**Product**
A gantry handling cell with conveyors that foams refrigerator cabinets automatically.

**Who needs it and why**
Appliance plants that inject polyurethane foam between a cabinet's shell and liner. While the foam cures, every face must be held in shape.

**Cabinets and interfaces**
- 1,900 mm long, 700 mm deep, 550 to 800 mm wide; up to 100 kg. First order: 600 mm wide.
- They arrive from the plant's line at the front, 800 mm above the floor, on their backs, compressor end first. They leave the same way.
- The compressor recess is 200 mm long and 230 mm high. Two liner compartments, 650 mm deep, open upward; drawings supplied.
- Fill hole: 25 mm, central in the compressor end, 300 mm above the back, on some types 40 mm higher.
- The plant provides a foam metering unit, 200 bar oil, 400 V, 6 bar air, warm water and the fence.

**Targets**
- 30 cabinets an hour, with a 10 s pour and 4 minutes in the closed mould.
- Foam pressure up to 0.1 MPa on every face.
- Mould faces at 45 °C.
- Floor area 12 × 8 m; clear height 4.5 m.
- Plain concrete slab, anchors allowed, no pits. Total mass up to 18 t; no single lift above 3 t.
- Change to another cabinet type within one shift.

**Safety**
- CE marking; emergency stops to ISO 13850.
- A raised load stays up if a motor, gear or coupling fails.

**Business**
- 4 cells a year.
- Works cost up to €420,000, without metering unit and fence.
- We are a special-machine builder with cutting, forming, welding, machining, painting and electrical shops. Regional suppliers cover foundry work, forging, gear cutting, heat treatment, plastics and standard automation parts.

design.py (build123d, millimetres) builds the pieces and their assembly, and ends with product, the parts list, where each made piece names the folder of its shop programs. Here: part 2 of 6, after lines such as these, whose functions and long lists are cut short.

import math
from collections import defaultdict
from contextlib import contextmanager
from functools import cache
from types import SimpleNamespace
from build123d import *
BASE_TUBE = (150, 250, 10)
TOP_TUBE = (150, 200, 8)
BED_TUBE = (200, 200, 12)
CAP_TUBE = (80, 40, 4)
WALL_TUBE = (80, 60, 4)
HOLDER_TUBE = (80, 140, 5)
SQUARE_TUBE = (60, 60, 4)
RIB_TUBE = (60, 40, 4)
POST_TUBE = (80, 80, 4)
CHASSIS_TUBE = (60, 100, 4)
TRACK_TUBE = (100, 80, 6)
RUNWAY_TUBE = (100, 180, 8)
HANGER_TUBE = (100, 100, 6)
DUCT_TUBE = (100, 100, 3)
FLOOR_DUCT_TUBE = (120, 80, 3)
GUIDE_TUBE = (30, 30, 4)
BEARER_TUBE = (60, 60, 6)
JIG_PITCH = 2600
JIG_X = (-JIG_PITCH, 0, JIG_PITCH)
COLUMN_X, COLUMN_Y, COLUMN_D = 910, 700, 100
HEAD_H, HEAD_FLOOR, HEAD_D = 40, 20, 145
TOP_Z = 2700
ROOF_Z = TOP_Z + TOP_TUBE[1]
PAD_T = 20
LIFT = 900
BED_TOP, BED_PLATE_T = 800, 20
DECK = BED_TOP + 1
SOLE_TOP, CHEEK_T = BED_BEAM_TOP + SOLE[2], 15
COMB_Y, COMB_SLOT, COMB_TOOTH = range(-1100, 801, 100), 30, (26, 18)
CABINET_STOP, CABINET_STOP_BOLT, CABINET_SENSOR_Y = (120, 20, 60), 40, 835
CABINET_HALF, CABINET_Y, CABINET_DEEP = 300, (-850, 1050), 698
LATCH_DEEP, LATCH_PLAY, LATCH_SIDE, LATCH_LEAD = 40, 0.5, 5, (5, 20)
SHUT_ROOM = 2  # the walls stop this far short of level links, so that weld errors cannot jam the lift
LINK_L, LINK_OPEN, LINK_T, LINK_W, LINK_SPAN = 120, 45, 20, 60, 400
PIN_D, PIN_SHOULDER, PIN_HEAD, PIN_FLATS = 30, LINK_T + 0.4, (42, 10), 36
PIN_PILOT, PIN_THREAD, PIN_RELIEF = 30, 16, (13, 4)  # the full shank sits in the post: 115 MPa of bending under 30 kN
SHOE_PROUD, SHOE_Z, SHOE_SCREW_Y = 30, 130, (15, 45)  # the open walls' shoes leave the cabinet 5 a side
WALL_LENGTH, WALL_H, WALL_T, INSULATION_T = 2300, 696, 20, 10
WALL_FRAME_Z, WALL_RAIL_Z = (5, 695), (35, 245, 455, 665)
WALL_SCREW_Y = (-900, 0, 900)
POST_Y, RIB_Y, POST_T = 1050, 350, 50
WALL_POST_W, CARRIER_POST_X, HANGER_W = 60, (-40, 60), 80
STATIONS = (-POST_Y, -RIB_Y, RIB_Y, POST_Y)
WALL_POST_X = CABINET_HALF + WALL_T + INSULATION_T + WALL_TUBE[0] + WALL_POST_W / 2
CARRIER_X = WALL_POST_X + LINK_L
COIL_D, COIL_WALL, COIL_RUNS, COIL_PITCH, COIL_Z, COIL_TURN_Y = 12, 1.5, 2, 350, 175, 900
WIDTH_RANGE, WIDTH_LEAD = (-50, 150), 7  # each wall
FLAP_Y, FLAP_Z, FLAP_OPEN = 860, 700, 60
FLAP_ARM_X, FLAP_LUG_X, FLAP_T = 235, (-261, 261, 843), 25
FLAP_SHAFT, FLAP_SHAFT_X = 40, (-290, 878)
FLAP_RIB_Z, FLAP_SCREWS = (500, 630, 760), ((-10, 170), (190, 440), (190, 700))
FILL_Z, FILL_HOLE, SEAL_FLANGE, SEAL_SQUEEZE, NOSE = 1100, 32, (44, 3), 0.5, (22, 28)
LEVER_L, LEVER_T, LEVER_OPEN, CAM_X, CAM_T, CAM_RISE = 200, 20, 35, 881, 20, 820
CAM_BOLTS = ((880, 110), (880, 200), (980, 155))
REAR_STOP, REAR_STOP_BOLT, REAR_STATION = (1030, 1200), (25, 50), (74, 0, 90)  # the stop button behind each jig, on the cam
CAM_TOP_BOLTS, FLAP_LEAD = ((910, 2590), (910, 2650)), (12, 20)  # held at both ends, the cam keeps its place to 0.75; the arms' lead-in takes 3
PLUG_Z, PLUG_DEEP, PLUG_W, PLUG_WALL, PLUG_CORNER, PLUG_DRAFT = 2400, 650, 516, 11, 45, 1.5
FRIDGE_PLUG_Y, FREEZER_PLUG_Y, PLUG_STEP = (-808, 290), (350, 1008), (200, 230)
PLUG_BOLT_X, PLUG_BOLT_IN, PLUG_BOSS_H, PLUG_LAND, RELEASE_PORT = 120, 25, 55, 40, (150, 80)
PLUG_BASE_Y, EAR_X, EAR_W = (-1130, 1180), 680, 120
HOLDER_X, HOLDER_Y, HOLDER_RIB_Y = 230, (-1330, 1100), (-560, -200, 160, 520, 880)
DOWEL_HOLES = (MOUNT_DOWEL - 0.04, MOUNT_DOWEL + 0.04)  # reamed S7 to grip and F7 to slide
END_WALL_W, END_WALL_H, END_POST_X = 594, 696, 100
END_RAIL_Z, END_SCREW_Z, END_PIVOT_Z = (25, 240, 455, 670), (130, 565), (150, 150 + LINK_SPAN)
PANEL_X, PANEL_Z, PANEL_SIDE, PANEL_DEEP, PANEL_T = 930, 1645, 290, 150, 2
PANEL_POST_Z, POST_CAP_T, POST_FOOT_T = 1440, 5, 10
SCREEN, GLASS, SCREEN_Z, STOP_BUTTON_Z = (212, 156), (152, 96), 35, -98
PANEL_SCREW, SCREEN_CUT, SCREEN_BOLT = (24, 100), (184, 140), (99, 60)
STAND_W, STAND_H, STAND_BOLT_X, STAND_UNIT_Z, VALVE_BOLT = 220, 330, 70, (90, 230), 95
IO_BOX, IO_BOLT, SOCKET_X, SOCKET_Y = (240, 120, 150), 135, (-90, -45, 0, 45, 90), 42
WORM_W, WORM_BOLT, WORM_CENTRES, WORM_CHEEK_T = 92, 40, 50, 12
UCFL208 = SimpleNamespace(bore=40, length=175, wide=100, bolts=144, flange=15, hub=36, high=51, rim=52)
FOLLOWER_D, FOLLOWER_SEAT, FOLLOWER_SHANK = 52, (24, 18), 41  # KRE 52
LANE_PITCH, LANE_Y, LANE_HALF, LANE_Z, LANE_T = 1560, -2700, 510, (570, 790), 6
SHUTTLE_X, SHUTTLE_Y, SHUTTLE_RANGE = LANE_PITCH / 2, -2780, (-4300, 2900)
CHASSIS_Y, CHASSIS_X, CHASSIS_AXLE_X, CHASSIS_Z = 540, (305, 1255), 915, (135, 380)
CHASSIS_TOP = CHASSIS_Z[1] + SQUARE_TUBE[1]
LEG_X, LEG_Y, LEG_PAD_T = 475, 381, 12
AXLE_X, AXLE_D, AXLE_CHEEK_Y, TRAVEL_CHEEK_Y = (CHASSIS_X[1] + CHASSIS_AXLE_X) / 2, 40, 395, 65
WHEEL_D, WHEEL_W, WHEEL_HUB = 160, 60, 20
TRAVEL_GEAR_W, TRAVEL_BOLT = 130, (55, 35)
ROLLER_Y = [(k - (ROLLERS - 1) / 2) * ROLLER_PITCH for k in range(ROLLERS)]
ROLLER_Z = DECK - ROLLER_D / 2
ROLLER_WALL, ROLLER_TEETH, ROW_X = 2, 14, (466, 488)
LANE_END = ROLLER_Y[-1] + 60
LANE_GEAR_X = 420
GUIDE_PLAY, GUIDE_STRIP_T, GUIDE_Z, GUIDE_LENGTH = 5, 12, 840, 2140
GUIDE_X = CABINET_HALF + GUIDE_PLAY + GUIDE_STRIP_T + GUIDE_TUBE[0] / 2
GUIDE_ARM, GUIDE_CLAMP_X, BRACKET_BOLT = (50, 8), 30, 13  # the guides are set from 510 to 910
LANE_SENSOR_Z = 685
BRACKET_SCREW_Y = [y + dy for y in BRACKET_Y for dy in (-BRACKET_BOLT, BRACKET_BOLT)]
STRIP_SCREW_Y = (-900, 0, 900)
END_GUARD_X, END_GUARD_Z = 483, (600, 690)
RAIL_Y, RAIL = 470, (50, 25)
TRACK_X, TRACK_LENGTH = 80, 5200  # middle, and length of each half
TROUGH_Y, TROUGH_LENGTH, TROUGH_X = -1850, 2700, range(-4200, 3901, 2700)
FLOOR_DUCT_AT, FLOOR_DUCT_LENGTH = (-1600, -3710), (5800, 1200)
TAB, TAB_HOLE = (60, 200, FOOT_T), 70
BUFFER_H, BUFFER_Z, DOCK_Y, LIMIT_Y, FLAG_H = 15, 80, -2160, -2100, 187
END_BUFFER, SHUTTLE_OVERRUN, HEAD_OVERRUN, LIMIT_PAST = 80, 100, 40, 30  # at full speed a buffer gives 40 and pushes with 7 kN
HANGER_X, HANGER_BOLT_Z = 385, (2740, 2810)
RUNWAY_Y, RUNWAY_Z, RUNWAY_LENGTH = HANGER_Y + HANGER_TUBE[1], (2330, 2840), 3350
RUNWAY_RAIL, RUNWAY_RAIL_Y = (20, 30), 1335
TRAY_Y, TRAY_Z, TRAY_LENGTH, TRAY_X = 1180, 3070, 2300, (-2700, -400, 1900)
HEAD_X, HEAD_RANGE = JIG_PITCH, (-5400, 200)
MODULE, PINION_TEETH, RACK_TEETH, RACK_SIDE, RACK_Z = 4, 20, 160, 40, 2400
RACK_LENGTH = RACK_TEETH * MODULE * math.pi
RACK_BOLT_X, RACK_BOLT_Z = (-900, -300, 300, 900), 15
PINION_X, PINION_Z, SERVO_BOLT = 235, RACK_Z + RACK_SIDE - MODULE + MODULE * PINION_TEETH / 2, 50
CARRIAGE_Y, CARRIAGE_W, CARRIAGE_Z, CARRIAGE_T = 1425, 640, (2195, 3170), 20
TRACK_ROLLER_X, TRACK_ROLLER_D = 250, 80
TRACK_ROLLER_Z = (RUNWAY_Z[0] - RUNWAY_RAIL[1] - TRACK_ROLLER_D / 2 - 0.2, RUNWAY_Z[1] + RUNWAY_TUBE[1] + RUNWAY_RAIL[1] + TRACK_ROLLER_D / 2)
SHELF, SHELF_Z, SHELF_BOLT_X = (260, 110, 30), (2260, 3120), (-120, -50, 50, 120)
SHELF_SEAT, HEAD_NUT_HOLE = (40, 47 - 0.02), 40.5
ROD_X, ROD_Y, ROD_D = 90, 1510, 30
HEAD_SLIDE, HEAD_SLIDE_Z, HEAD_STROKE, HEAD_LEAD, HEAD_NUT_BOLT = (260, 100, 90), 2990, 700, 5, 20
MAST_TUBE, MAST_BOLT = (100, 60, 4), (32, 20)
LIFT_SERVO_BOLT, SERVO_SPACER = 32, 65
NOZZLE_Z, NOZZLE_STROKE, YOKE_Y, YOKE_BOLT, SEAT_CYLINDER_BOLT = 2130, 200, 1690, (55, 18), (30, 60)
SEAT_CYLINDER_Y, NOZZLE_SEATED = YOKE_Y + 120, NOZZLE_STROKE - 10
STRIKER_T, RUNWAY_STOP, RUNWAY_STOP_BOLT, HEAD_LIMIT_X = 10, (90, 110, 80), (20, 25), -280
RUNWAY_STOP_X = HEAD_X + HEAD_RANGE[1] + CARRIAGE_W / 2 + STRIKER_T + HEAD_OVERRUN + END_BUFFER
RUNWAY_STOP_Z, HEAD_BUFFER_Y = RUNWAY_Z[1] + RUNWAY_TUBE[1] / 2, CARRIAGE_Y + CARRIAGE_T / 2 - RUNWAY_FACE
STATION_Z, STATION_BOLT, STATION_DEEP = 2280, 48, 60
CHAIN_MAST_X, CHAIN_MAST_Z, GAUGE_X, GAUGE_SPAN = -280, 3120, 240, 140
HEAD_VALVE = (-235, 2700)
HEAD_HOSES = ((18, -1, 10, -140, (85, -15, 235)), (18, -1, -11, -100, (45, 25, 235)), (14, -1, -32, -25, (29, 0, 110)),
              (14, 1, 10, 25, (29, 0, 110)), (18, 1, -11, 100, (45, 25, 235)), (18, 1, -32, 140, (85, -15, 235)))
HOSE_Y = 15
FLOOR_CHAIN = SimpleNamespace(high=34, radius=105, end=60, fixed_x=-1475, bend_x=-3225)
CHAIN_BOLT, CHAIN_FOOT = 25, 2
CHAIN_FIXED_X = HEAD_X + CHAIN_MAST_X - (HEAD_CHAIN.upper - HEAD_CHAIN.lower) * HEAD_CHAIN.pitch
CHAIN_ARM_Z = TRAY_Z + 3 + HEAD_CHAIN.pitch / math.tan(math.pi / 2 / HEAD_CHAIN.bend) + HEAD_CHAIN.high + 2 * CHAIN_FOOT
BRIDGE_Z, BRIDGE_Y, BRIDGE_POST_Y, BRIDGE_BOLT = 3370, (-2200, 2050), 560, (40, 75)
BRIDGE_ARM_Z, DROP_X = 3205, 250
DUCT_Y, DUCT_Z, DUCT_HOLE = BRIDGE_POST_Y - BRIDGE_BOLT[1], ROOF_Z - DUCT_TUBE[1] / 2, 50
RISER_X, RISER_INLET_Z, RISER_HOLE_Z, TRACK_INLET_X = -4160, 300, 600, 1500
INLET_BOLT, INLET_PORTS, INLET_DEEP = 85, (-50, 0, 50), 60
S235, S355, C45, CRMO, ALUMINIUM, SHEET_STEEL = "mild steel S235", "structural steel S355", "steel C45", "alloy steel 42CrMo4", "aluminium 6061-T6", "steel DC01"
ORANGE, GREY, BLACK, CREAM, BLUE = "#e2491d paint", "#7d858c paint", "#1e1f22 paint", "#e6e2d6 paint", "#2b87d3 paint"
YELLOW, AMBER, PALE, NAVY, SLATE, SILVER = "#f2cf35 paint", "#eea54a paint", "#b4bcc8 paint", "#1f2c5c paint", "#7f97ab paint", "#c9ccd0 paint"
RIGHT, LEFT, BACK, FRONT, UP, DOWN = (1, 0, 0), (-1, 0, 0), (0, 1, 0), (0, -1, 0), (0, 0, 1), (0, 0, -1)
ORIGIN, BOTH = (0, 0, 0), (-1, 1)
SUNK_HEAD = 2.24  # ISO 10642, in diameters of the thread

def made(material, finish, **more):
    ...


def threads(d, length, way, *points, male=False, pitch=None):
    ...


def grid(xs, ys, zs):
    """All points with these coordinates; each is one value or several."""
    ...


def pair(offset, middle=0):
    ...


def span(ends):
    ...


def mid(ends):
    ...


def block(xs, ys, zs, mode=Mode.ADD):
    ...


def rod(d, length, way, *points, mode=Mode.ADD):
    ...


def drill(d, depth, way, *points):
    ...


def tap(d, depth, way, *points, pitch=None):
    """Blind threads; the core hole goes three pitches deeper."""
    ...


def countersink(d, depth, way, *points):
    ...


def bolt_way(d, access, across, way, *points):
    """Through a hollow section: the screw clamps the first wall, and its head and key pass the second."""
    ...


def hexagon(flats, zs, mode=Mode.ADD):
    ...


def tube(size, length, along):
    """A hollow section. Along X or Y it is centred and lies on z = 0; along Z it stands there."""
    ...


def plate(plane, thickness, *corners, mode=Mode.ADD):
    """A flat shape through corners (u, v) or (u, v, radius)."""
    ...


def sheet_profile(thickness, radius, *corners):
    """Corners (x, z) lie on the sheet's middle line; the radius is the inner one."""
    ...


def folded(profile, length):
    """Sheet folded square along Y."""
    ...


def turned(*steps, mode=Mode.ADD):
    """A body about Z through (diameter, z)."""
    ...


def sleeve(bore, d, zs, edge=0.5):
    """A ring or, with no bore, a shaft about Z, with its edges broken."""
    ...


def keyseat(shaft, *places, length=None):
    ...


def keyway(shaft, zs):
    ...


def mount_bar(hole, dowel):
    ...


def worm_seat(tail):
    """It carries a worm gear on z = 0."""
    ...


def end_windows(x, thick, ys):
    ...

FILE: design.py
@made(S235, CREAM)
def make_wall_rail():
    with BuildPart() as rail:
        tube(WALL_TUBE, WALL_LENGTH - 2 * CAP_TUBE[1], "Y")
        bolt_way(11, 18, WALL_TUBE[0], RIGHT, *grid(-WALL_TUBE[0] / 2, WALL_SCREW_Y, WALL_TUBE[1] / 2))
    return rail.part


@made(S235, CREAM)
def make_wall_stile():
    with BuildPart() as stile:
        tube(CAP_TUBE, span(WALL_FRAME_Z), "Z")
    return stile.part


def coil_line(overhang):
    """The heating coil's middle line, on the plane x = 0; both ends leave the plate at its -y edge."""
    with BuildLine(Plane.YZ) as line:
        for k in range(COIL_RUNS):
            z, side = COIL_Z + k * COIL_PITCH, (-1) ** k
            start = -WALL_LENGTH / 2 - overhang if k in (0, COIL_RUNS - 1) else -COIL_TURN_Y
            Line(*[(start, z), (COIL_TURN_Y, z)][::side])
            if k < COIL_RUNS - 1:
                JernArc((side * COIL_TURN_Y, z), (side, 0), COIL_PITCH / 2, side * 180)
    return line.wire()


WALL_SCREWS = grid(0, WALL_SCREW_Y, (WALL_RAIL_Z[0], WALL_RAIL_Z[-1]))


@made(ALUMINIUM, "aluminium")
def make_side_plate():
    with BuildPart() as face:
        with BuildSketch(Plane.YZ):
            Rectangle(WALL_LENGTH, WALL_H, align=(Align.CENTER, Align.MIN))
            with Locations(*[(y, 0) for y in range(COMB_Y.start, 1 - COMB_Y.start, COMB_Y.step)]):
                Rectangle(*COMB_TOOTH, align=(Align.CENTER, Align.MAX))
        extrude(amount=WALL_T)
        with BuildSketch(Plane((WALL_T - COIL_D / 2, -WALL_LENGTH / 2, COIL_Z), RIGHT, BACK)):
            Rectangle(COIL_D, COIL_D)
        sweep(path=Pos(WALL_T - COIL_D / 2, 0, 0) * coil_line(0), mode=Mode.SUBTRACT)  # coil groove
        drill(10, WALL_T, RIGHT, *WALL_SCREWS)
        drill(6, WALL_T, RIGHT, *[(0, s * (WALL_LENGTH / 2 - y), SHOE_Z) for s in BOTH for y in SHOE_SCREW_Y])
    return face.part


COIL_TAIL = 30


@made("copper", "copper")
def make_heating_coil():  # bedded in heat-conducting paste
    with BuildPart() as coil:
        with BuildSketch(Plane((0, -WALL_LENGTH / 2 - COIL_TAIL, COIL_Z), RIGHT, BACK)):
            Circle(COIL_D / 2)
            Circle(COIL_D / 2 - COIL_WALL, mode=Mode.SUBTRACT)
        sweep(path=coil_line(COIL_TAIL))
    return coil.part


@made("phenolic laminate", "#d8d2c0 plastic")
def make_wall_insulation():
    with BuildPart() as board:
        block((0, INSULATION_T), pair(WALL_LENGTH / 2), (0, WALL_H))
        drill(11, INSULATION_T, RIGHT, *WALL_SCREWS)
    return board.part


@made(CRMO, "blackened steel")
def make_wall_link():
    with BuildPart() as link:
        with BuildSketch():
            with Locations((LINK_L / 2, 0)):
                SlotCenterToCenter(LINK_L, LINK_W)
        extrude(amount=LINK_T)
        drill(PIN_D + 4, LINK_T, UP, ORIGIN, (LINK_L, 0, 0))  # H7
    return link.part


@made(CRMO, "blackened steel", threads=threads(PIN_THREAD, POST_T - PIN_PILOT - PIN_RELIEF[1], UP, (0, 0, -POST_T), male=True))
def make_link_pin():  # its shank bottoms in the post's seat; the thread only keeps it there
    d, (neck, relief), head, top = PIN_D - 0.03, PIN_RELIEF, PIN_HEAD[0], PIN_SHOULDER + PIN_HEAD[1]  # f7
    with BuildPart() as pin:
        turned((0, -POST_T), (neck, -POST_T), (PIN_THREAD, 1.5 - POST_T), (PIN_THREAD, -PIN_PILOT - relief), (neck, -PIN_PILOT - relief), (neck, -PIN_PILOT),
               (d - 2, -PIN_PILOT), (d, 1 - PIN_PILOT), (d, PIN_SHOULDER), (head, PIN_SHOULDER), (head, top - 1), (head - 2, top), (0, top))
        for s in BOTH:
            block((s * PIN_FLATS / 2, s * head), pair(head / 2), (PIN_SHOULDER, top), Mode.SUBTRACT)  # spanner flats
    return pin.part


@made("acetal (POM)", "#e6e2d6 plastic")
def make_entry_shoe():  # about the front edge of a wall's face; it gathers a cabinet from 70 aside
    with BuildPart() as shoe:
        plate(Plane.XY.offset(-10), 20, (0, 0), (0, 100), (-5, 100), (-SHOE_PROUD, 55), (-SHOE_PROUD, 0), (35, -180), (45, -176), (WALL_T, 0))
        countersink(6, SHOE_PROUD, RIGHT, *grid(-SHOE_PROUD, SHOE_SCREW_Y, 0))
    return shoe.part


# Compressor flap; its pieces are built about the hinge, as when it is shut

FLAP_FACE = sheet_profile(10, 15, (-5, 85), (-5, 325), (195, 325), (195, 798))
FLAP_TIP_Y = (200, 260)
FLAP_NOTCH = (CABINET_STOP[0] + 6, BED_TOP - BED_PLATE_T + CABINET_STOP[2] + 3 - FLAP_Z - FLAP_FACE.corners[0][1])


@made(S235, ORANGE)
def make_flap_lug():
    root = COLUMN_Y + BED_TUBE[0] / 2 - FLAP_Y
    with BuildPart() as lug:
        plate(Plane.YZ.offset(-FLAP_T / 2), FLAP_T, (root, -180), (-20, -180), (42, -40), (42, 42, 38), (-42, 42, 38), (-42, -40), (root, -65))
        drill(FLAP_SHAFT + 4, FLAP_T, RIGHT, (-FLAP_T / 2, 0, 0))  # H7
    return lug.part


@made(S235, CREAM)
def make_flap_arm():
    (front, back), tip = FLAP_TIP_Y, PLUG_Z - LIFT + LATCH_DEEP - FLAP_Z
    with BuildPart() as arm:
        plate(Plane.YZ.offset(-FLAP_T / 2), FLAP_T, (-40, -40, 20), (40, -40, 20), (40, 20), (290, 270), (back, 790), (back, tip - FLAP_LEAD[1]), (back - FLAP_LEAD[0], tip),
              (front, tip, 3), (front, 320), (20, 320), (0, 300), (0, 65), (-40, 25))
        drill(FLAP_SHAFT, FLAP_T, RIGHT, (-FLAP_T / 2, 0, 0))
        drill(10, 80, BACK, (0, -40, 0))  # cross pin
        tap(8, 20, BACK, *[(0, y + 10, z) for y, z in FLAP_SCREWS])
    return arm.part


@made(S235, CREAM)
def make_flap_rib():
    with BuildPart() as rib:
        tube(RIB_TUBE, 2 * FLAP_ARM_X - FLAP_T, "X")
    return rib.part


@made("aluminium 5052-H32", "aluminium")
def make_flap_face():  # its x is the jig's y
    with BuildPart() as face:
        folded(FLAP_FACE, END_WALL_W)
        countersink(8, 10, RIGHT, *[(y, x, z) for y, z in FLAP_SCREWS for x in pair(FLAP_ARM_X)])
        drill(FILL_HOLE, 10, RIGHT, (CABINET_Y[1] - FLAP_Y, 0, FILL_Z - FLAP_Z))
        block(pair(20), pair(FLAP_NOTCH[0] / 2), (0, FLAP_FACE.corners[0][1] + FLAP_NOTCH[1]), Mode.SUBTRACT)  # it shuts round the cabinet stop
    return face.part


@made(S355, "zinc steel")
def make_flap_shaft():
    with BuildPart() as shaft:
        sleeve(0, FLAP_SHAFT - 0.06, FLAP_SHAFT_X, 0.4)
        drill(10, FLAP_SHAFT, RIGHT, *grid(-FLAP_SHAFT / 2, 0, pair(FLAP_ARM_X)))
    return shaft.part


@made(S235, "zinc steel")
def make_flap_lever():
    with BuildPart() as lever:
        with BuildSketch():
            with Locations((LEVER_L / 2, 0)):
                SlotCenterToCenter(LEVER_L, 76)
        extrude(amount=-LEVER_T)
        drill(FLAP_SHAFT + 0.3, LEVER_T, DOWN, ORIGIN)
        drill(FOLLOWER_SEAT[0], LEVER_T, DOWN, (LEVER_L, 0, 0))  # H7
    return lever.part


def follower_at(angle, lift):
    return Vector(FLAP_Y + LEVER_L * math.cos(math.radians(angle)), FLAP_Z + lift + LEVER_L * math.sin(math.radians(angle)))


@made("wear steel 450 HB", BLACK)
def make_flap_cam():  # y and z as in the jig
    low, high, radius = follower_at(LEVER_OPEN, 0), follower_at(LEVER_OPEN + FLAP_OPEN, CAM_RISE), FOLLOWER_D / 2
    slope = (high - low).normalized()
    touch = low + Vector(slope.Y, -slope.X) * radius
    start, dwell = touch - slope * 80, high.X + radius + 0.05
    knee, top = touch + slope * ((dwell - touch.X) / slope.X), CAM_TOP_BOLTS[-1][1] + 30
    with BuildPart() as cam:
        plate(Plane.YZ, CAM_T, (840, 70), (1030, 70), (start.X + 130, start.Y, 100), (dwell + 110, knee.Y, 100), (dwell + 80, top, 10), (dwell, top, 10),
              (dwell, knee.Y), (start.X, start.Y, 40), (840, 260))
        drill(17.5, CAM_T, RIGHT, *[(0, y, z) for y, z in CAM_BOLTS + CAM_TOP_BOLTS])
        drill(6.6, CAM_T, RIGHT, *grid(0, REAR_STOP[0] + REAR_STOP_BOLT[0], pair(REAR_STOP_BOLT[1], REAR_STOP[1])))
    return cam.part


@made(S235, BLACK)
def make_cam_ear():  # y and z as in the jig
    with BuildPart() as ear:
        plate(Plane.YZ, PAD_T, (COLUMN_Y + BASE_TUBE[0] / 2, 55), (1020, 55, 20), (1020, 245, 20), (COLUMN_Y + BASE_TUBE[0] / 2, 245))
        drill(16, PAD_T, RIGHT, *[(0, y, z) for y, z in CAM_BOLTS])
    return ear.part


@made(S235, GREY)
def make_cam_stay():  # y and z as in the jig
    front, rear, foot = COLUMN_Y + HEAD_D / 2 + 10, CAM_TOP_BOLTS[0][0] + 40, CAM_TOP_BOLTS[0][1] - 30
    with BuildPart() as stay:
        plate(Plane.YZ, PAD_T, (front, TOP_Z), (front, TOP_Z - 30), (rear - 100, TOP_Z - 50), (rear - 80, foot), (rear, foot, 20), (rear, TOP_Z))
        drill(16, PAD_T, RIGHT, *[(0, y, z) for y, z in CAM_TOP_BOLTS])
    return stay.part


STOP_BRACKET = sheet_profile(6, 8, (3, 0), (3, REAR_STATION[2] - 3), (136, REAR_STATION[2] - 3))


@made(S235, GREY)
def make_stop_bracket():  # its z is the jig's y
    with BuildPart() as bracket:
        folded(STOP_BRACKET, 140)
        drill(6, STOP_BRACKET.thickness, RIGHT, *grid(0, pair(REAR_STOP_BOLT[1]), REAR_STOP_BOLT[0]))
        drill(4, STOP_BRACKET.thickness, DOWN, *grid(pair(STATION_BOLT, REAR_STATION[0]), 0, REAR_STATION[2]))
    return bracket.part


# Plugs, holder and hanging wall

@made(S235, CREAM)
def make_holder_beam():
    with BuildPart() as beam:
        tube(HOLDER_TUBE, span(HOLDER_Y), "Y")
    return beam.part


@made(S235, CREAM)
def make_holder_front():
    with BuildPart() as beam:
        tube(HOLDER_TUBE, 2 * HOLDER_X + HOLDER_TUBE[0], "X")
    return beam.part


@made(S235, CREAM)
def make_holder_rib():
    with BuildPart() as rib:
        tube(SQUARE_TUBE, 2 * CABINET_HALF + 60, "X")
    return rib.part


@made(S235, CREAM)
def make_mount_plate():
    with BuildPart() as bar:
        mount_bar(22, DOWEL_HOLES[0])
    return bar.part


def plug_bolts(ends, z):
    return grid(pair(PLUG_BOLT_X), (ends[0] + PLUG_BOLT_IN, ends[1] - PLUG_BOLT_IN), z)


@made(S235, CREAM)
def make_plug_base():  # its four cross ties hold the wall carriers together
    window = WALL_POST_X - WALL_POST_W / 2 - LATCH_SIDE, CARRIER_X + CARRIER_POST_X[1] + LATCH_PLAY
    with BuildPart() as base:
        with BuildSketch():
            with Locations((0, mid(PLUG_BASE_Y))):
                RectangleRounded(END_WALL_W, span(PLUG_BASE_Y), 10)
            for ends in (FRIDGE_PLUG_Y, FREEZER_PLUG_Y):
                with Locations((0, mid(ends))):
                    RectangleRounded(PLUG_W - 100, span(ends) - 140, 30, mode=Mode.SUBTRACT)
            with Locations(*grid(0, STATIONS, 0)):
                RectangleRounded(2 * EAR_X, EAR_W, 30)
            with Locations(*grid(pair(mid(window)), STATIONS, 0)):
                RectangleRounded(span(window), POST_T + 2 * LATCH_SIDE, 4, mode=Mode.SUBTRACT)
            end_windows(FLAP_ARM_X, FLAP_T, (FLAP_Y + FLAP_TIP_Y[0] - LATCH_SIDE, FLAP_Y + FLAP_TIP_Y[1] + LATCH_PLAY))
        extrude(amount=PAD_T)
        drill(17.5, PAD_T, UP, *plug_bolts(FRIDGE_PLUG_Y, 0), *plug_bolts(FREEZER_PLUG_Y, 0))
    return base.part


def drafted(xs, ys, radius, top, deep):
    """A rounded block that hangs from top and narrows by the plug's draft; xs and ys hold at z = 0."""
    more = top * math.tan(math.radians(PLUG_DRAFT))
    with BuildSketch(Plane((mid(xs), mid(ys), top), RIGHT, DOWN)) as section:
        RectangleRounded(span(xs) + 2 * more, span(ys) + 2 * more, radius + more)
    extrude(section.sketch, amount=top + deep, taper=PLUG_DRAFT)


def plug_levels(length, step):
    """Where each level of a plug ends, and how deep it is; the step clears the compressor."""
    return [(length / 2 - step[0], PLUG_DEEP)] + [(length / 2, PLUG_DEEP - step[1])] * bool(step[0])


def plug_ribs(length, step):
    return pair(length / 6)[:1 if step[0] else 2]


def plug_form(length, step, stock=0, skin=0):
    """A plug's outside, with a straight land for the liner's rim. A casting has stock on the rim, skin on the moulding faces, and draft all the way."""
    more = skin + PLUG_LAND * math.tan(math.radians(PLUG_DRAFT))
    with BuildPart() as form:
        for end, deep in plug_levels(length, step):
            drafted(pair(PLUG_W / 2 + more), (-length / 2 - more, end + more), PLUG_CORNER + more, stock, deep + skin)
        if not stock:
            split(bisect_by=Plane.XY.offset(-PLUG_LAND), keep=Keep.BOTTOM)
            extrude(form.faces().sort_by(Axis.Z)[-1], amount=PLUG_LAND, dir=UP)
    return form.part


def sharp_edges(part):
    normals = defaultdict(list)
    for face in part.faces():
        for edge in face.edges():
            normals[edge].append(face.normal_at(edge @ 0.5))
    return [edge for edge, sides in normals.items() if sides[0].get_angle(sides[-1]) > 30]


def plug_hollow(length, step, stock=0):
    half, side, wall = length / 2, PLUG_W / 2, PLUG_WALL
    with BuildPart() as hollow:
        for end, deep in plug_levels(length, step):
            drafted(pair(side - wall), (wall - half, end - wall), PLUG_CORNER - wall, stock, deep - wall)
        with BuildSketch(Plane.XY.offset(stock)):  # bosses
            with Locations(*plug_bolts(pair(half + 15), 0)):
                SlotCenterToCenter(30, 36, rotation=90)
        extrude(amount=-PLUG_BOSS_H - stock, mode=Mode.SUBTRACT)
        for y in plug_ribs(length, step):
            block(pair(side), pair(wall / 2, y), (-PLUG_DEEP, stock), Mode.SUBTRACT)
        fillet([edge for edge in sharp_edges(hollow.part) if edge.center().Z < 0], 3)
    return hollow.part


def plug_casting(length, step):
    add(plug_form(length, step))
    add(plug_hollow(length, step), mode=Mode.SUBTRACT)
    tap(16, 36, DOWN, *plug_bolts(pair(length / 2), 0))
    drill(12, PLUG_WALL, UP, (RELEASE_PORT[0], RELEASE_PORT[1] - length / 2, -PLUG_DEEP))  # release air


@made("aluminium A356", "aluminium")
def make_fridge_plug():
    with BuildPart() as plug:
        plug_casting(span(FRIDGE_PLUG_Y), (0, 0))
    return plug.part


@made("aluminium A356", "aluminium")
def make_freezer_plug():
    with BuildPart() as plug:
        plug_casting(span(FREEZER_PLUG_Y), PLUG_STEP)
    return plug.part


END_STILE_X = END_WALL_W / 2 - RIB_TUBE[1] / 2


@made(ALUMINIUM, "aluminium")
def make_end_plate():
    with BuildPart() as face:
        block(pair(END_WALL_W / 2), (-WALL_T, 0), (SHUT_ROOM + DECK + 1 - BED_TOP, PLUG_Z - LIFT - BED_TOP))  # its edge stays 1 above the belts
        drill(10, WALL_T, FRONT, *grid(pair(END_STILE_X), 0, END_SCREW_Z))
    return face.part


@made(S235, CREAM)
def make_end_stile():
    with BuildPart() as stile:
        tube((RIB_TUBE[1], RIB_TUBE[0], RIB_TUBE[2]), span(WALL_FRAME_Z), "Z")
        bolt_way(11, 18, RIB_TUBE[0], FRONT, *[(0, RIB_TUBE[0] / 2, z - WALL_FRAME_Z[0]) for z in END_SCREW_Z])
    return stile.part


@made(S235, CREAM)
def make_end_rail():
    with BuildPart() as rail:
        tube(RIB_TUBE, END_WALL_W - 2 * RIB_TUBE[1], "X")
    return rail.part


@made(S235, CREAM)
def make_end_hanger_tie():
    with BuildPart() as tie:
        tube(RIB_TUBE, 2 * END_POST_X - POST_T, "X")
    return tie.part


# Operator panel and valve stand

@made(S235, GREY)
def make_post_cap():
    with BuildPart() as cap:
        block(pair(TOP_TUBE[0] / 2), (-POST_CAP_T, 0), (0, TOP_TUBE[1]))
        fillet(cap.edges().filter_by(Axis.Y), 2 * TOP_TUBE[2])
    return cap.part


@made(S235, GREY)
def make_panel_post():
    with BuildPart() as post:
        tube(POST_TUBE, ROOF_Z - PANEL_POST_Z, "Z")
        drill(DUCT_HOLE, POST_TUBE[2], BACK, (0, -POST_TUBE[1] / 2, PANEL_Z - PANEL_POST_Z))  # cable way
    return post.part


@made(S235, GREY)
def make_post_foot():
    with BuildPart() as foot:
        block(pair(POST_TUBE[0] / 2), pair(INLET_BOLT + 10), (-POST_FOOT_T, 0))
        drill(6, POST_FOOT_T, DOWN, *grid(0, pair(INLET_BOLT), 0))
    return foot.part


PANEL_INSIDE = PANEL_SIDE / 2 - PANEL_T
PANEL_BACK = sheet_profile(4, 4, (2 - PANEL_INSIDE, 34), (2 - PANEL_INSIDE, 2), (PANEL_INSIDE - 2, 2), (PANEL_INSIDE - 2, 34))
PANEL_CASE = sheet_profile(PANEL_T, 3, (-1 - PANEL_INSIDE, 0), (-1 - PANEL_INSIDE, PANEL_DEEP - 1), (PANEL_INSIDE + 1, PANEL_DEEP - 1), (PANEL_INSIDE + 1, 0))


@made(SHEET_STEEL, GREY)
def make_panel_back():
    with BuildPart() as back:
        folded(PANEL_BACK, PANEL_SIDE - 4)
        drill(DUCT_HOLE, PANEL_BACK.thickness, UP, ORIGIN)
        drill(4, PANEL_SIDE, RIGHT, *grid(-PANEL_SIDE / 2, pair(PANEL_SCREW[1]), PANEL_SCREW[0]))
    return back.part


@made(SHEET_STEEL, CREAM)
def make_panel_case():
    with BuildPart() as case:
        folded(PANEL_CASE, PANEL_SIDE)
        block(pair(SCREEN_CUT[0] / 2), pair(SCREEN_CUT[1] / 2, SCREEN_Z), pair(5, PANEL_DEEP), Mode.SUBTRACT)
        drill(4.5, PANEL_T, DOWN, *grid(pair(SCREEN_BOLT[0]), pair(SCREEN_BOLT[1], SCREEN_Z), PANEL_DEEP))
        drill(22.3, PANEL_T, DOWN, (0, STOP_BUTTON_Z, PANEL_DEEP))  # IEC 60947-5-1
        drill(4.5, PANEL_SIDE, RIGHT, *grid(-PANEL_SIDE / 2, pair(PANEL_SCREW[1]), PANEL_SCREW[0]))
    return case.part


@made(SHEET_STEEL, CREAM)
def make_panel_end():
    with BuildPart() as end:
        plate(Plane.XZ.offset(-PANEL_T / 2), PANEL_T, (-PANEL_SIDE / 2, 0), (PANEL_SIDE / 2, 0), (PANEL_SIDE / 2, PANEL_DEEP, 5), (-PANEL_SIDE / 2, PANEL_DEEP, 5))
    return end.part


STAND_FACE = 100
VALVE_STAND = sheet_profile(6, 8, (-40, 3), (STAND_FACE + 3, 3), (STAND_FACE + 3, STAND_H))


@made(S235, CREAM)
def make_valve_stand():  # its x is the jig's y
    with BuildPart() as stand:
        folded(VALVE_STAND, STAND_W)
        drill(9, 6, UP, *grid(0, pair(STAND_BOLT_X), 0))
        drill(6, 6, RIGHT, *grid(STAND_FACE, pair(VALVE_BOLT), STAND_UNIT_Z))
    return stand.part


# Shuttle chassis

CHASSIS_LENGTH = 2 * CHASSIS_X[1] + SQUARE_TUBE[0]
CHASSIS_INSIDE = 2 * CHASSIS_Y - SQUARE_TUBE[0]
GUIDE_ROLLER_X, GUIDE_ROLLER_Y, GUIDE_PLATE_T = 58, (RAIL[0] + FOLLOWER_D) / 2 + 0.2, 25


@made(S235, ORANGE)
def make_chassis_sill():
    with BuildPart() as sill:
        tube(CHASSIS_TUBE, CHASSIS_LENGTH, "X")
    return sill.part


@made(S235, ORANGE)
def make_chassis_cross_member():
    with BuildPart() as member:
        tube(CHASSIS_TUBE, CHASSIS_INSIDE, "Y")
    return member.part


@made(S235, ORANGE)
def make_chassis_rail():
    with BuildPart() as rail:
        tube(SQUARE_TUBE, CHASSIS_LENGTH, "X")
    return rail.part


@made(S235, ORANGE)
def make_chassis_bearer():
    with BuildPart() as bearer:
        tube(SQUARE_TUBE, CHASSIS_INSIDE, "Y")
    return bearer.part


@made(S235, ORANGE)
def make_chassis_post():
    with BuildPart() as post:
        tube(SQUARE_TUBE, span(CHASSIS_Z) - CHASSIS_TUBE[1], "Z")
    return post.part


@made(S235, ORANGE)
def make_lane_leg():
    with BuildPart() as leg:
        tube(SQUARE_TUBE, LANE_Z[0] - LEG_PAD_T - CHASSIS_TOP, "Z")
    return leg.part


@made(S235, ORANGE)
def make_leg_pad():
    with BuildPart() as pad:
        block(pair(35), pair(35), (-LEG_PAD_T, 0))
        fillet(pad.edges().filter_by(Axis.Z), 8)
        drill(10, LEG_PAD_T, DOWN, ORIGIN)
    return pad.part


@made(S235, ORANGE)
def make_box_bearer():
    with BuildPart() as brace:
        tube(BEARER_TUBE, 2 * CHASSIS_X[0] - SQUARE_TUBE[0], "X")
        drill(6, BEARER_TUBE[2], DOWN, *grid(pair(IO_BOLT), 0, SQUARE_TUBE[1]))
    return brace.part


def axle_fork():
    half = (CHASSIS_X[1] - CHASSIS_AXLE_X - CHASSIS_TUBE[0]) / 2
    plate(Plane.XZ.offset(-CHEEK_T), CHEEK_T, (-half, -45), (35 - half, -65), (half - 35, -65), (half, -45), (half, 35), (half - 35, 55),
          (25, 55), (25, -25, 22), (-25, -25, 22), (-25, 55), (35 - half, 55), (-half, 35))


@made(S235, ORANGE)
def make_axle_cheek():
    with BuildPart() as cheek:
        axle_fork()
        drill(14, CHEEK_T, BACK, *grid(pair(UCFL208.bolts / 2), 0, 0))
    return cheek.part


@made(S235, ORANGE)
def make_travel_gear_cheek():
    with BuildPart() as cheek:
        axle_fork()
        drill(11, CHEEK_T, BACK, *grid(pair(TRAVEL_BOLT[0]), 0, pair(TRAVEL_BOLT[1])))
    return cheek.part


@made(S235, ORANGE)
def make_guide_roller_plate():  # its outer edge sweeps the rail
    with BuildPart() as sweep_plate:
        plate(Plane.XY.offset(-GUIDE_PLATE_T), GUIDE_PLATE_T, (-25, -85), (GUIDE_ROLLER_X + 30, -85, 10), (GUIDE_ROLLER_X + 30, 85, 10), (-25, 85))
        drill(FOLLOWER_SEAT[0], GUIDE_PLATE_T, DOWN, *grid(GUIDE_ROLLER_X, pair(GUIDE_ROLLER_Y), 0))  # H7
    return sweep_plate.part


@made(C45, "blackened steel")
def make_shuttle_wheel():
    half, hub = WHEEL_W / 2, WHEEL_W / 2 + WHEEL_HUB
    with BuildPart() as wheel:
        turned((AXLE_D + 2, -half), (WHEEL_D - 6, -half), (WHEEL_D, 3 - half), (WHEEL_D, half - 3), (WHEEL_D - 6, half), (72, half), (72, hub - 1), (70, hub),
               (AXLE_D + 2, hub), (AXLE_D, hub - 1), (AXLE_D, 1 - half))
        keyway(AXLE_D, (-half, hub))
        drill(8, 20, FRONT, (0, 36, half + WHEEL_HUB / 2))
    return wheel.part


@made(C45, "bright steel")
def make_shuttle_axle():
    with BuildPart() as axle:
        sleeve(0, AXLE_D - 0.04, pair(RAIL_Y + WHEEL_W / 2 + 3), 0.4)
        keyseat(AXLE_D, *pair(RAIL_Y), TRAVEL_CHEEK_Y - TRAVEL_GEAR_W / 2)
    return axle.part


TOW_X, TOW_Z = -CHASSIS_X[1], 9 + FLOOR_CHAIN.high + 2 * FLOOR_CHAIN.radius
TOW_REACH = TROUGH_Y - SHUTTLE_Y - CHASSIS_Y


@made(S235, ORANGE)
def make_tow_arm():  # takes the floor chain along, and carries the docking and limit sensors
    with BuildPart() as arm:
        block(pair(25), (SQUARE_TUBE[0] / 2, TOW_REACH + 50), (0, PAD_T))
        drill(5, PAD_T, UP, *grid(0, pair(CHAIN_BOLT, TOW_REACH), 0))
        drill(18, PAD_T, UP, *[(0, y - SHUTTLE_Y - CHASSIS_Y, 0) for y in (DOCK_Y, LIMIT_Y)])  # M18 x 1
    return arm.part


# Roller lanes

LANE_SIDE = sheet_profile(LANE_T, 8, (-60, LANE_T / 2), (-LANE_T / 2, LANE_T / 2), (-LANE_T / 2, span(LANE_Z)))
CHAIN_COVER = sheet_profile(2, 2, (1, -26), (1, 49), (-54, 49))
BRACKET_TOP = GUIDE_Z - GUIDE_ARM[1] / 2 - ROLLER_Z
GUIDE_BRACKET = sheet_profile(6, 10, (3, -22), (3, BRACKET_TOP - 3), (50, BRACKET_TOP - 3))


@made(S235, ORANGE)
def make_lane_side():
    with BuildPart() as side:
        folded(LANE_SIDE, 2 * LANE_END)
        drill(9, LANE_T, LEFT, *grid(0, ROLLER_Y, ROLLER_Z - LANE_Z[0]))
        drill(6, LANE_T, LEFT, *grid(0, BRACKET_SCREW_Y, ROLLER_Z - LANE_Z[0]))
        drill(11, LANE_T, UP, *grid(LEG_X - LANE_HALF, pair(LEG_Y), 0))
    return side.part


@made(S235, ORANGE)
def make_lane_end():
    with BuildPart() as end:
        block(pair(LANE_HALF), (0, LANE_T), (0, 150))
        drill(6, LANE_T, BACK, *[(END_GUARD_X, 0, z - LANE_Z[0]) for z in END_GUARD_Z])
        drill(4, LANE_T, BACK, *grid(0, 0, pair(15, LANE_SENSOR_Z - LANE_Z[0])))
    return end.part


@made(S235, ORANGE)
def make_lane_gear_cheek():
    with BuildPart() as cheek:
        worm_seat(55)
    return cheek.part


@made(C45, "blackened steel")
def make_lane_drive_shaft():  # z = 0 is the worm gear's face
    with BuildPart() as shaft:
        sleeve(0, 24.96, (LANE_GEAR_X - ROW_X[1] - 8, WORM_W + 15))
        keyseat(25, WORM_W / 2, LANE_GEAR_X - ROW_X[1] + 10)
    return shaft.part


@made(SHEET_STEEL, YELLOW)
def make_chain_cover():
    with BuildPart() as cover:
        folded(CHAIN_COVER, 2 * LANE_END)
        drill(18, 2, RIGHT, *grid(0, ROLLER_Y, 0))
        drill(6.6, 2, RIGHT, *grid(0, BRACKET_SCREW_Y, 0))
    return cover.part


@made(SHEET_STEEL, YELLOW)
def make_chain_end_guard():
    with BuildPart() as guard:
        block(pair(LANE_HALF - END_GUARD_X), (0, 2), (0, ROLLER_Z + 50 - LANE_Z[0]))
        fillet(guard.edges().filter_by(Axis.Y), 5)
        drill(6.6, 2, BACK, *[(0, 0, z - LANE_Z[0]) for z in END_GUARD_Z])
    return guard.part


@made(S235, AMBER)
def make_guide_bar():
    with BuildPart() as bar:
        tube(GUIDE_TUBE, GUIDE_LENGTH - 200, "Y")
        drill(4, GUIDE_TUBE[2], RIGHT, *grid(-GUIDE_TUBE[0] / 2, STRIP_SCREW_Y, GUIDE_TUBE[1] / 2))
    return bar.part


@made(S355, AMBER)
def make_guide_bracket():
    with BuildPart() as bracket:
        folded(GUIDE_BRACKET, GUIDE_ARM[0])
        drill(6.6, GUIDE_BRACKET.thickness, RIGHT, *grid(0, pair(BRACKET_BOLT), 0))
        drill(6, GUIDE_BRACKET.thickness, DOWN, (GUIDE_CLAMP_X, 0, BRACKET_TOP))
    return bracket.part


@made(S355, AMBER)
def make_guide_arm():  # about its clamp screw
    (wide, thick), slot = GUIDE_ARM, (-WIDTH_RANGE[1], CHAIN_COVER.thickness - WIDTH_RANGE[0])
    with BuildPart() as arm:
        block((GUIDE_X + GUIDE_TUBE[0] / 2 - LANE_HALF - GUIDE_CLAMP_X, slot[1] + 14), pair(wide / 2), pair(thick / 2))
        fillet(arm.edges().filter_by(Axis.Z).group_by(Axis.X)[-1], 10)
        with BuildSketch():
            with Locations((mid(slot), 0)):
                SlotCenterToCenter(span(slot), 6.6)
        extrude(amount=thick, both=True, mode=Mode.SUBTRACT)
    return arm.part


@made("acetal (POM)", "#3f9c7c plastic")
def make_guide_strip():
    half, bar = GUIDE_LENGTH / 2, GUIDE_LENGTH / 2 - 98
    with BuildPart() as strip:
        plate(Plane.XY.offset(-10), 20, (0, -bar), (30, 10 - half), (22, -half), (-GUIDE_STRIP_T, -bar), (-GUIDE_STRIP_T, bar), (22, half), (30, half - 10), (0, bar))
        countersink(4, GUIDE_STRIP_T, RIGHT, *grid(-GUIDE_STRIP_T, STRIP_SCREW_Y, 0))
    return strip.part


# Track and floor ducts

TRACK_PAINT = "#d5d1c2 paint"


@made(S235, TRACK_PAINT)
def make_track_beam():
    with BuildPart() as beam:
        tube(TRACK_TUBE, TRACK_LENGTH, "X")
        drill(6, TRACK_TUBE[2], FRONT, *grid(pair(INLET_BOLT, TRACK_INLET_X), TRACK_TUBE[0] / 2, TRACK_TUBE[1] / 2))
    return beam.part


@made(S355, TRACK_PAINT)
def make_track_rail():  # bright-drawn flat, EN 10278 h11; the running faces are masked
    with BuildPart() as rail:
        block(pair(TRACK_LENGTH / 2), pair(RAIL[0] / 2), (0, RAIL[1]))
    return rail.part


@made(S235, TRACK_PAINT)
def make_sleeper():
    with BuildPart() as tie:
        tube(WALL_TUBE, 2 * RAIL_Y - TRACK_TUBE[0], "Y")
    return tie.part

@made(S235, TRACK_PAINT)
def make_anchor_tab():
    with BuildPart() as tab:
        block(pair(TAB[0] / 2), pair(TAB[1] / 2), (0, TAB[2]))
        drill(13.5, TAB[2], UP, (0, TAB_HOLE, 0))
    return tab.part


@made(S235, TRACK_PAINT)
def make_end_stop():
    with BuildPart() as stop:
        block((0, 80), pair(END_BUFFER / 2), (0, BUFFER_Z + END_BUFFER / 2))
        tap(12, 30, RIGHT, (0, 0, BUFFER_Z))
    return stop.part


@made(S235, TRACK_PAINT)
def make_docking_flag():
    with BuildPart() as flag:
        block(pair(20), pair(5), (0, FLAG_H))
    return flag.part


TROUGH = sheet_profile(6, 8, (-80, 80), (-80, 3), (80, 3), (80, 80))
TRAY = sheet_profile(3, 3, (-118, 90), (-118, 1.5), (118, 1.5), (118, 90))


@made(S235, "#6f655c paint")
def make_chain_trough():  # its y is the row's x, as is the tray's
    with BuildPart() as trough:
        folded(TROUGH, TROUGH_LENGTH)
        drill(5, TROUGH.thickness, UP, *grid(pair(CHAIN_BOLT), FLOOR_CHAIN.fixed_x - TROUGH_X[1], 0))
    return trough.part


@made(SHEET_STEEL, PALE)
def make_chain_tray():
    with BuildPart() as tray:
        folded(TRAY, TRAY_LENGTH)
        drill(5.5, TRAY.thickness, UP, *grid(pair(CHAIN_BOLT), CHAIN_FIXED_X - TRAY_X[1], 0))
    return tray.part


def mitred_duct(length):
    """It runs from its mitre, at x = -length / 2, toward +x."""
    wide, high, _ = FLOOR_DUCT_TUBE
    tube(FLOOR_DUCT_TUBE, length + wide, "X")
    plate(Plane.XY, high, (-length / 2 - wide, -wide), (wide - length / 2, wide), (-length / 2 - wide, wide), mode=Mode.SUBTRACT)


@made(S235, BLUE)
def make_floor_duct():
    with BuildPart() as duct:
        mitred_duct(FLOOR_DUCT_LENGTH[0])
    return duct.part


@made(S235, BLUE)
def make_floor_duct_leg():
    with BuildPart() as duct:
        mitred_duct(FLOOR_DUCT_LENGTH[1])
    return duct.part


# Overhead ducts and supply bridge

@made(S235, BLUE)
def make_link_duct():
    with BuildPart() as duct:
        tube(DUCT_TUBE, JIG_PITCH - 2 * COLUMN_X - TOP_TUBE[0] - 10, "X")
        drill(80, DUCT_TUBE[2], UP, (RISER_X - JIG_X[0] + JIG_PITCH / 2, 0, 0))  # from the riser
    return duct.part


@made(S235, BLUE)
def make_duct_strap():  # about its screw
    with BuildPart() as strap:
        block((-20, 160), pair(30), (0, 6))
        drill(9, 6, UP, ORIGIN)
    return strap.part


@made(S235, BLUE)
def make_riser_duct():
    with BuildPart() as duct:
        tube(HANGER_TUBE, ROOF_Z - DUCT_TUBE[1], "Z")
        drill(DUCT_HOLE, HANGER_TUBE[2], RIGHT, (-HANGER_TUBE[0] / 2, 0, RISER_HOLE_Z))
        drill(6, HANGER_TUBE[2], RIGHT, *grid(-HANGER_TUBE[0] / 2, 0, pair(INLET_BOLT, RISER_INLET_Z)))
    return duct.part


@made(S235, BLUE)
def make_bridge_foot():
    with BuildPart() as foot:
        block(pair(60), pair(BRIDGE_BOLT[1] + 20), (0, 10))
        drill(9, 10, UP, *grid(pair(BRIDGE_BOLT[0]), pair(BRIDGE_BOLT[1]), 0))
    return foot.part


@made(S235, BLUE)
def make_bridge_post():
    with BuildPart() as post:
        tube(DUCT_TUBE, BRIDGE_Z - ROOF_Z - 10, "Z")
    return post.part


@made(S235, BLUE)
def make_bridge_beam():
    with BuildPart() as beam:
        tube(DUCT_TUBE, span(BRIDGE_Y), "Y")
    return beam.part


@made(S235, BLUE)
def make_bridge_arm():
    with BuildPart() as arm:
        tube(DUCT_TUBE, DROP_X + 50, "X")
    return arm.part


@made(S235, BLUE)
def make_drop_cheek():  # the side of the chute that turns the hoses toward the metering unit
    with BuildPart() as cheek:
        plate(Plane.XZ.offset(-2.5), 5, (0, 430), (0, -290, 290), (480, -290), (480, -170), (120, -170, 170), (120, 430))
    return cheek.part


# Runway

@made(S235, BLACK)
def make_runway_hanger():
    with BuildPart() as hanger:
        tube(HANGER_TUBE, TRAY_Z - RUNWAY_Z[0], "Z")
        bolt_way(17.5, 26, HANGER_TUBE[1], BACK, *[(0, -HANGER_TUBE[1] / 2, z - RUNWAY_Z[0]) for z in HANGER_BOLT_Z])
    return hanger.part


RACK_X = [HEAD_X + PINION_X - 55 * MODULE * math.pi - k * RACK_LENGTH for k in range(3)]
RACK_SCREW_X = [x + dx for x in RACK_X for dx in RACK_BOLT_X]


def runway_beam(middle, with_rack):
    wide, high, wall = RUNWAY_TUBE
    tube(RUNWAY_TUBE, RUNWAY_LENGTH, "X")
    if with_rack:
        drill(8, wall, FRONT, *[(x - middle, wide / 2, RACK_Z + RACK_BOLT_Z - RUNWAY_Z[0]) for x in RACK_SCREW_X if abs(x - middle) < RUNWAY_LENGTH / 2])
    else:
        drill(12, wall, FRONT, *grid(pair(RUNWAY_STOP_X + RUNWAY_STOP_BOLT[0] - middle), wide / 2, pair(RUNWAY_STOP_BOLT[1], high / 2)))


@made(S235, GREY)
def make_rack_beam_left():
    with BuildPart() as beam:
        runway_beam(-RUNWAY_LENGTH / 2, True)
    return beam.part


@made(S235, GREY)
def make_rack_beam_right():
    with BuildPart() as beam:
        runway_beam(RUNWAY_LENGTH / 2, True)
    return beam.part


@made(S235, PALE)
def make_runway_beam():
    with BuildPart() as beam:
        runway_beam(RUNWAY_LENGTH / 2, False)
    return beam.part


@made(S355, GREY)
def make_runway_rail():  # bright-drawn flat, EN 10278 h11; the running faces are masked
    with BuildPart() as rail:
        block(pair(RUNWAY_LENGTH / 2), pair(RUNWAY_RAIL[0] / 2), (0, RUNWAY_RAIL[1]))
    return rail.part


@made(S235, "zinc steel")
def make_runway_stop():
    long, deep, high = RUNWAY_STOP
    with BuildPart() as stop:
        block((0, long), (0, deep), pair(high / 2))
        drill(13.5, deep, BACK, *grid(RUNWAY_STOP_BOLT[0], 0, pair(RUNWAY_STOP_BOLT[1])))
        tap(12, 30, RIGHT, (0, HEAD_BUFFER_Y, 0))
    return stop.part


@made(S235, PALE)
def make_runway_flag():
    with BuildPart() as flag:
        block(pair(20), (0, 15), pair(20))
    return flag.part


# Head carriage but for its mast

@made(S235, GREY)
def make_carriage_plate():  # z as in the cell
    with BuildPart() as carriage:
        with BuildSketch(Plane.XZ):
            with Locations((0, mid(CARRIAGE_Z))):
                RectangleRounded(CARRIAGE_W, span(CARRIAGE_Z), 15)
            with Locations((0, mid(CARRIAGE_Z) + 100)):
                RectangleRounded(CARRIAGE_W - 260, 400, 40, mode=Mode.SUBTRACT)
        extrude(amount=-CARRIAGE_T)
        drill(20, CARRIAGE_T, BACK, *grid(pair(TRACK_ROLLER_X), 0, TRACK_ROLLER_Z))
        drill(6, CARRIAGE_T, BACK, *grid(HEAD_VALVE[0], 0, pair(VALVE_BOLT, HEAD_VALVE[1])))
        drill(95, CARRIAGE_T, BACK, (PINION_X, 0, PINION_Z))
        drill(8, CARRIAGE_T, BACK, *grid(pair(SERVO_BOLT, PINION_X), 0, pair(SERVO_BOLT, PINION_Z)))
        drill(9, CARRIAGE_T, BACK, *grid(SHELF_BOLT_X, 0, [z + SHELF[2] / 2 for z in SHELF_Z]))
        drill(18, CARRIAGE_T, BACK, (HEAD_LIMIT_X, 0, RUNWAY_STOP_Z))  # M18 x 1
    return carriage.part


@made(S235, GREY)
def make_striker():
    with BuildPart() as striker:
        block((0, STRIKER_T), pair(END_BUFFER / 2), pair(END_BUFFER / 2))
    return striker.part


@made(S235, GREY)
def make_chain_mast():
    with BuildPart() as mast:
        tube(SQUARE_TUBE, CHAIN_ARM_Z - CHAIN_MAST_Z, "Z")
    return mast.part


@made(S235, GREY)
def make_chain_arm():  # about the chain's last link; it carries the gauge block too
    reach = CARRIAGE_Y + CARRIAGE_T + SQUARE_TUBE[1] + 10 - TRAY_Y
    with BuildPart() as arm:
        plate(Plane.XY, 10, (-40, -60, 10), (GAUGE_X + 200, -60, 10), (GAUGE_X + 200, 60, 10), (40, 60, 30), (40, reach), (-40, reach))
        drill(5, 10, UP, *grid(0, pair(CHAIN_BOLT), 0))
        drill(8, 10, UP, *grid(pair(60, GAUGE_X), 0, 0))
        drill(28, 10, UP, *[(GAUGE_X + x, side * HOSE_Y, 0) for _, side, _, x, _ in HEAD_HOSES])
    return arm.part


@made(ALUMINIUM, "aluminium")
def make_slide_shelf():  # about the head's screw; the bearing's seat opens toward -z
    back = CARRIAGE_Y + CARRIAGE_T - ROD_Y
    with BuildPart() as shelf:
        block(pair(SHELF[0] / 2), (back, back + SHELF[1]), (0, SHELF[2]))
        drill(SHELF_SEAT[0], SHELF[2], UP, ORIGIN)
        drill(SHELF_SEAT[1], 14, UP, ORIGIN)  # 6204, N7
        drill(13.5, SHELF[2], UP, *grid(pair(ROD_X), 0, 0))
        tap(6, 18, DOWN, *grid(pair(LIFT_SERVO_BOLT), pair(LIFT_SERVO_BOLT), SHELF[2]))
        tap(8, 20, BACK, *grid(SHELF_BOLT_X, back, SHELF[2] / 2))
    return shelf.part


ROD_LENGTH = span(SHELF_Z) - SHELF[2]


@made("hardened shaft steel", "chrome")
def make_guide_rod():
    with BuildPart() as guide:
        rod(ROD_D, ROD_LENGTH, UP, ORIGIN)
        tap(12, 26, UP, ORIGIN)
        tap(12, 26, DOWN, (0, 0, ROD_LENGTH))
    return guide.part


@made(ALUMINIUM, "aluminium")
def make_head_slide():
    wide, deep, high = HEAD_SLIDE
    with BuildPart() as slide:
        block(pair(wide / 2), pair(deep / 2), (0, high))
        drill(ROD_D + 4, high, UP, *grid(pair(ROD_X), 0, 0))  # H7
        drill(HEAD_NUT_HOLE, high, UP, ORIGIN)
        tap(6, 16, DOWN, *grid(pair(HEAD_NUT_BOLT), pair(HEAD_NUT_BOLT), high))
        tap(10, 24, FRONT, *grid(pair(MAST_BOLT[0]), deep / 2, pair(MAST_BOLT[1], high / 2 - 10)))
    return slide.part


MAST_FOOT_Z = NOZZLE_Z + 32


@made(S235, GREY)
def make_head_mast():
    with BuildPart() as mast:
        tube(MAST_TUBE, HEAD_SLIDE_Z + HEAD_SLIDE[2] - MAST_FOOT_Z - CHEEK_T, "Z")
        bolt_way(11, 18, MAST_TUBE[1], BACK, *grid(pair(MAST_BOLT[0]), -MAST_TUBE[1] / 2, pair(MAST_BOLT[1], HEAD_SLIDE_Z + HEAD_SLIDE[2] / 2 - 10 - MAST_FOOT_Z - CHEEK_T)))
        drill(4, MAST_TUBE[2], FRONT, *grid(0, MAST_TUBE[1] / 2, pair(STATION_BOLT, STATION_Z - MAST_FOOT_Z - CHEEK_T)))
    return mast.part


MAST_Y = ROD_Y + (HEAD_SLIDE[1] + MAST_TUBE[1]) / 2


@made(S235, GREY)
def make_mast_foot():
    with BuildPart() as foot:
        block(pair(70), (-45, SEAT_CYLINDER_Y - MAST_Y + 90), (0, CHEEK_T))
        fillet(foot.edges().filter_by(Axis.Z), 10)
        drill(9, CHEEK_T, UP, *grid(pair(SEAT_CYLINDER_BOLT[0]), pair(SEAT_CYLINDER_BOLT[1], SEAT_CYLINDER_Y - MAST_Y), 0))
    return foot.part


# Standard fasteners

CAP_HEADS = {4: (7, 3), 5: (8.5, 4), 6: (10, 5), 8: (13, 6), 10: (16, 8), 12: (18, 10), 14: (21, 12), 16: (24, 14), 20: (30, 17)}


@cache
def make_cap_screw(d, length):
    head, key = CAP_HEADS[d]
    with BuildPart() as screw:
        turned((0, -length), (d, -length), (d, 0), (head, 0), (head, d), (0, d))
        hexagon(key, (d / 2, d), Mode.SUBTRACT)
    return screw.part


@cache
def make_sunk_screw(d, length):
    with BuildPart() as screw:
        turned((0, -length), (d, -length), (d, (1 - SUNK_HEAD) * d / 2), (SUNK_HEAD * d, 0), (0, 0))
        hexagon(0.625 * d, (-0.4 * d, 0), Mode.SUBTRACT)
    return screw.part


@cache
def make_set_screw(d, length):
    with BuildPart() as screw:
        turned((0, -length), (d - 1.2, -length), (d, 0.6 - length), (d, 0), (0, 0))
        hexagon(d / 2, (-0.4 * length, 0), Mode.SUBTRACT)
    return screw.part


@cache
def make_hexagon_screw(d, length):
    with BuildPart() as screw:
        rod(d, length, DOWN, ORIGIN)
        hexagon(1.5 * d, (0, 0.625 * d))
    return screw.part


@cache
def make_lock_nut():
    with BuildPart() as nut:
        hexagon(8, (0, 4.7))
        rod(7.5, 6.2, UP, ORIGIN)
        drill(5, 6.2, UP, ORIGIN)
    return nut.part
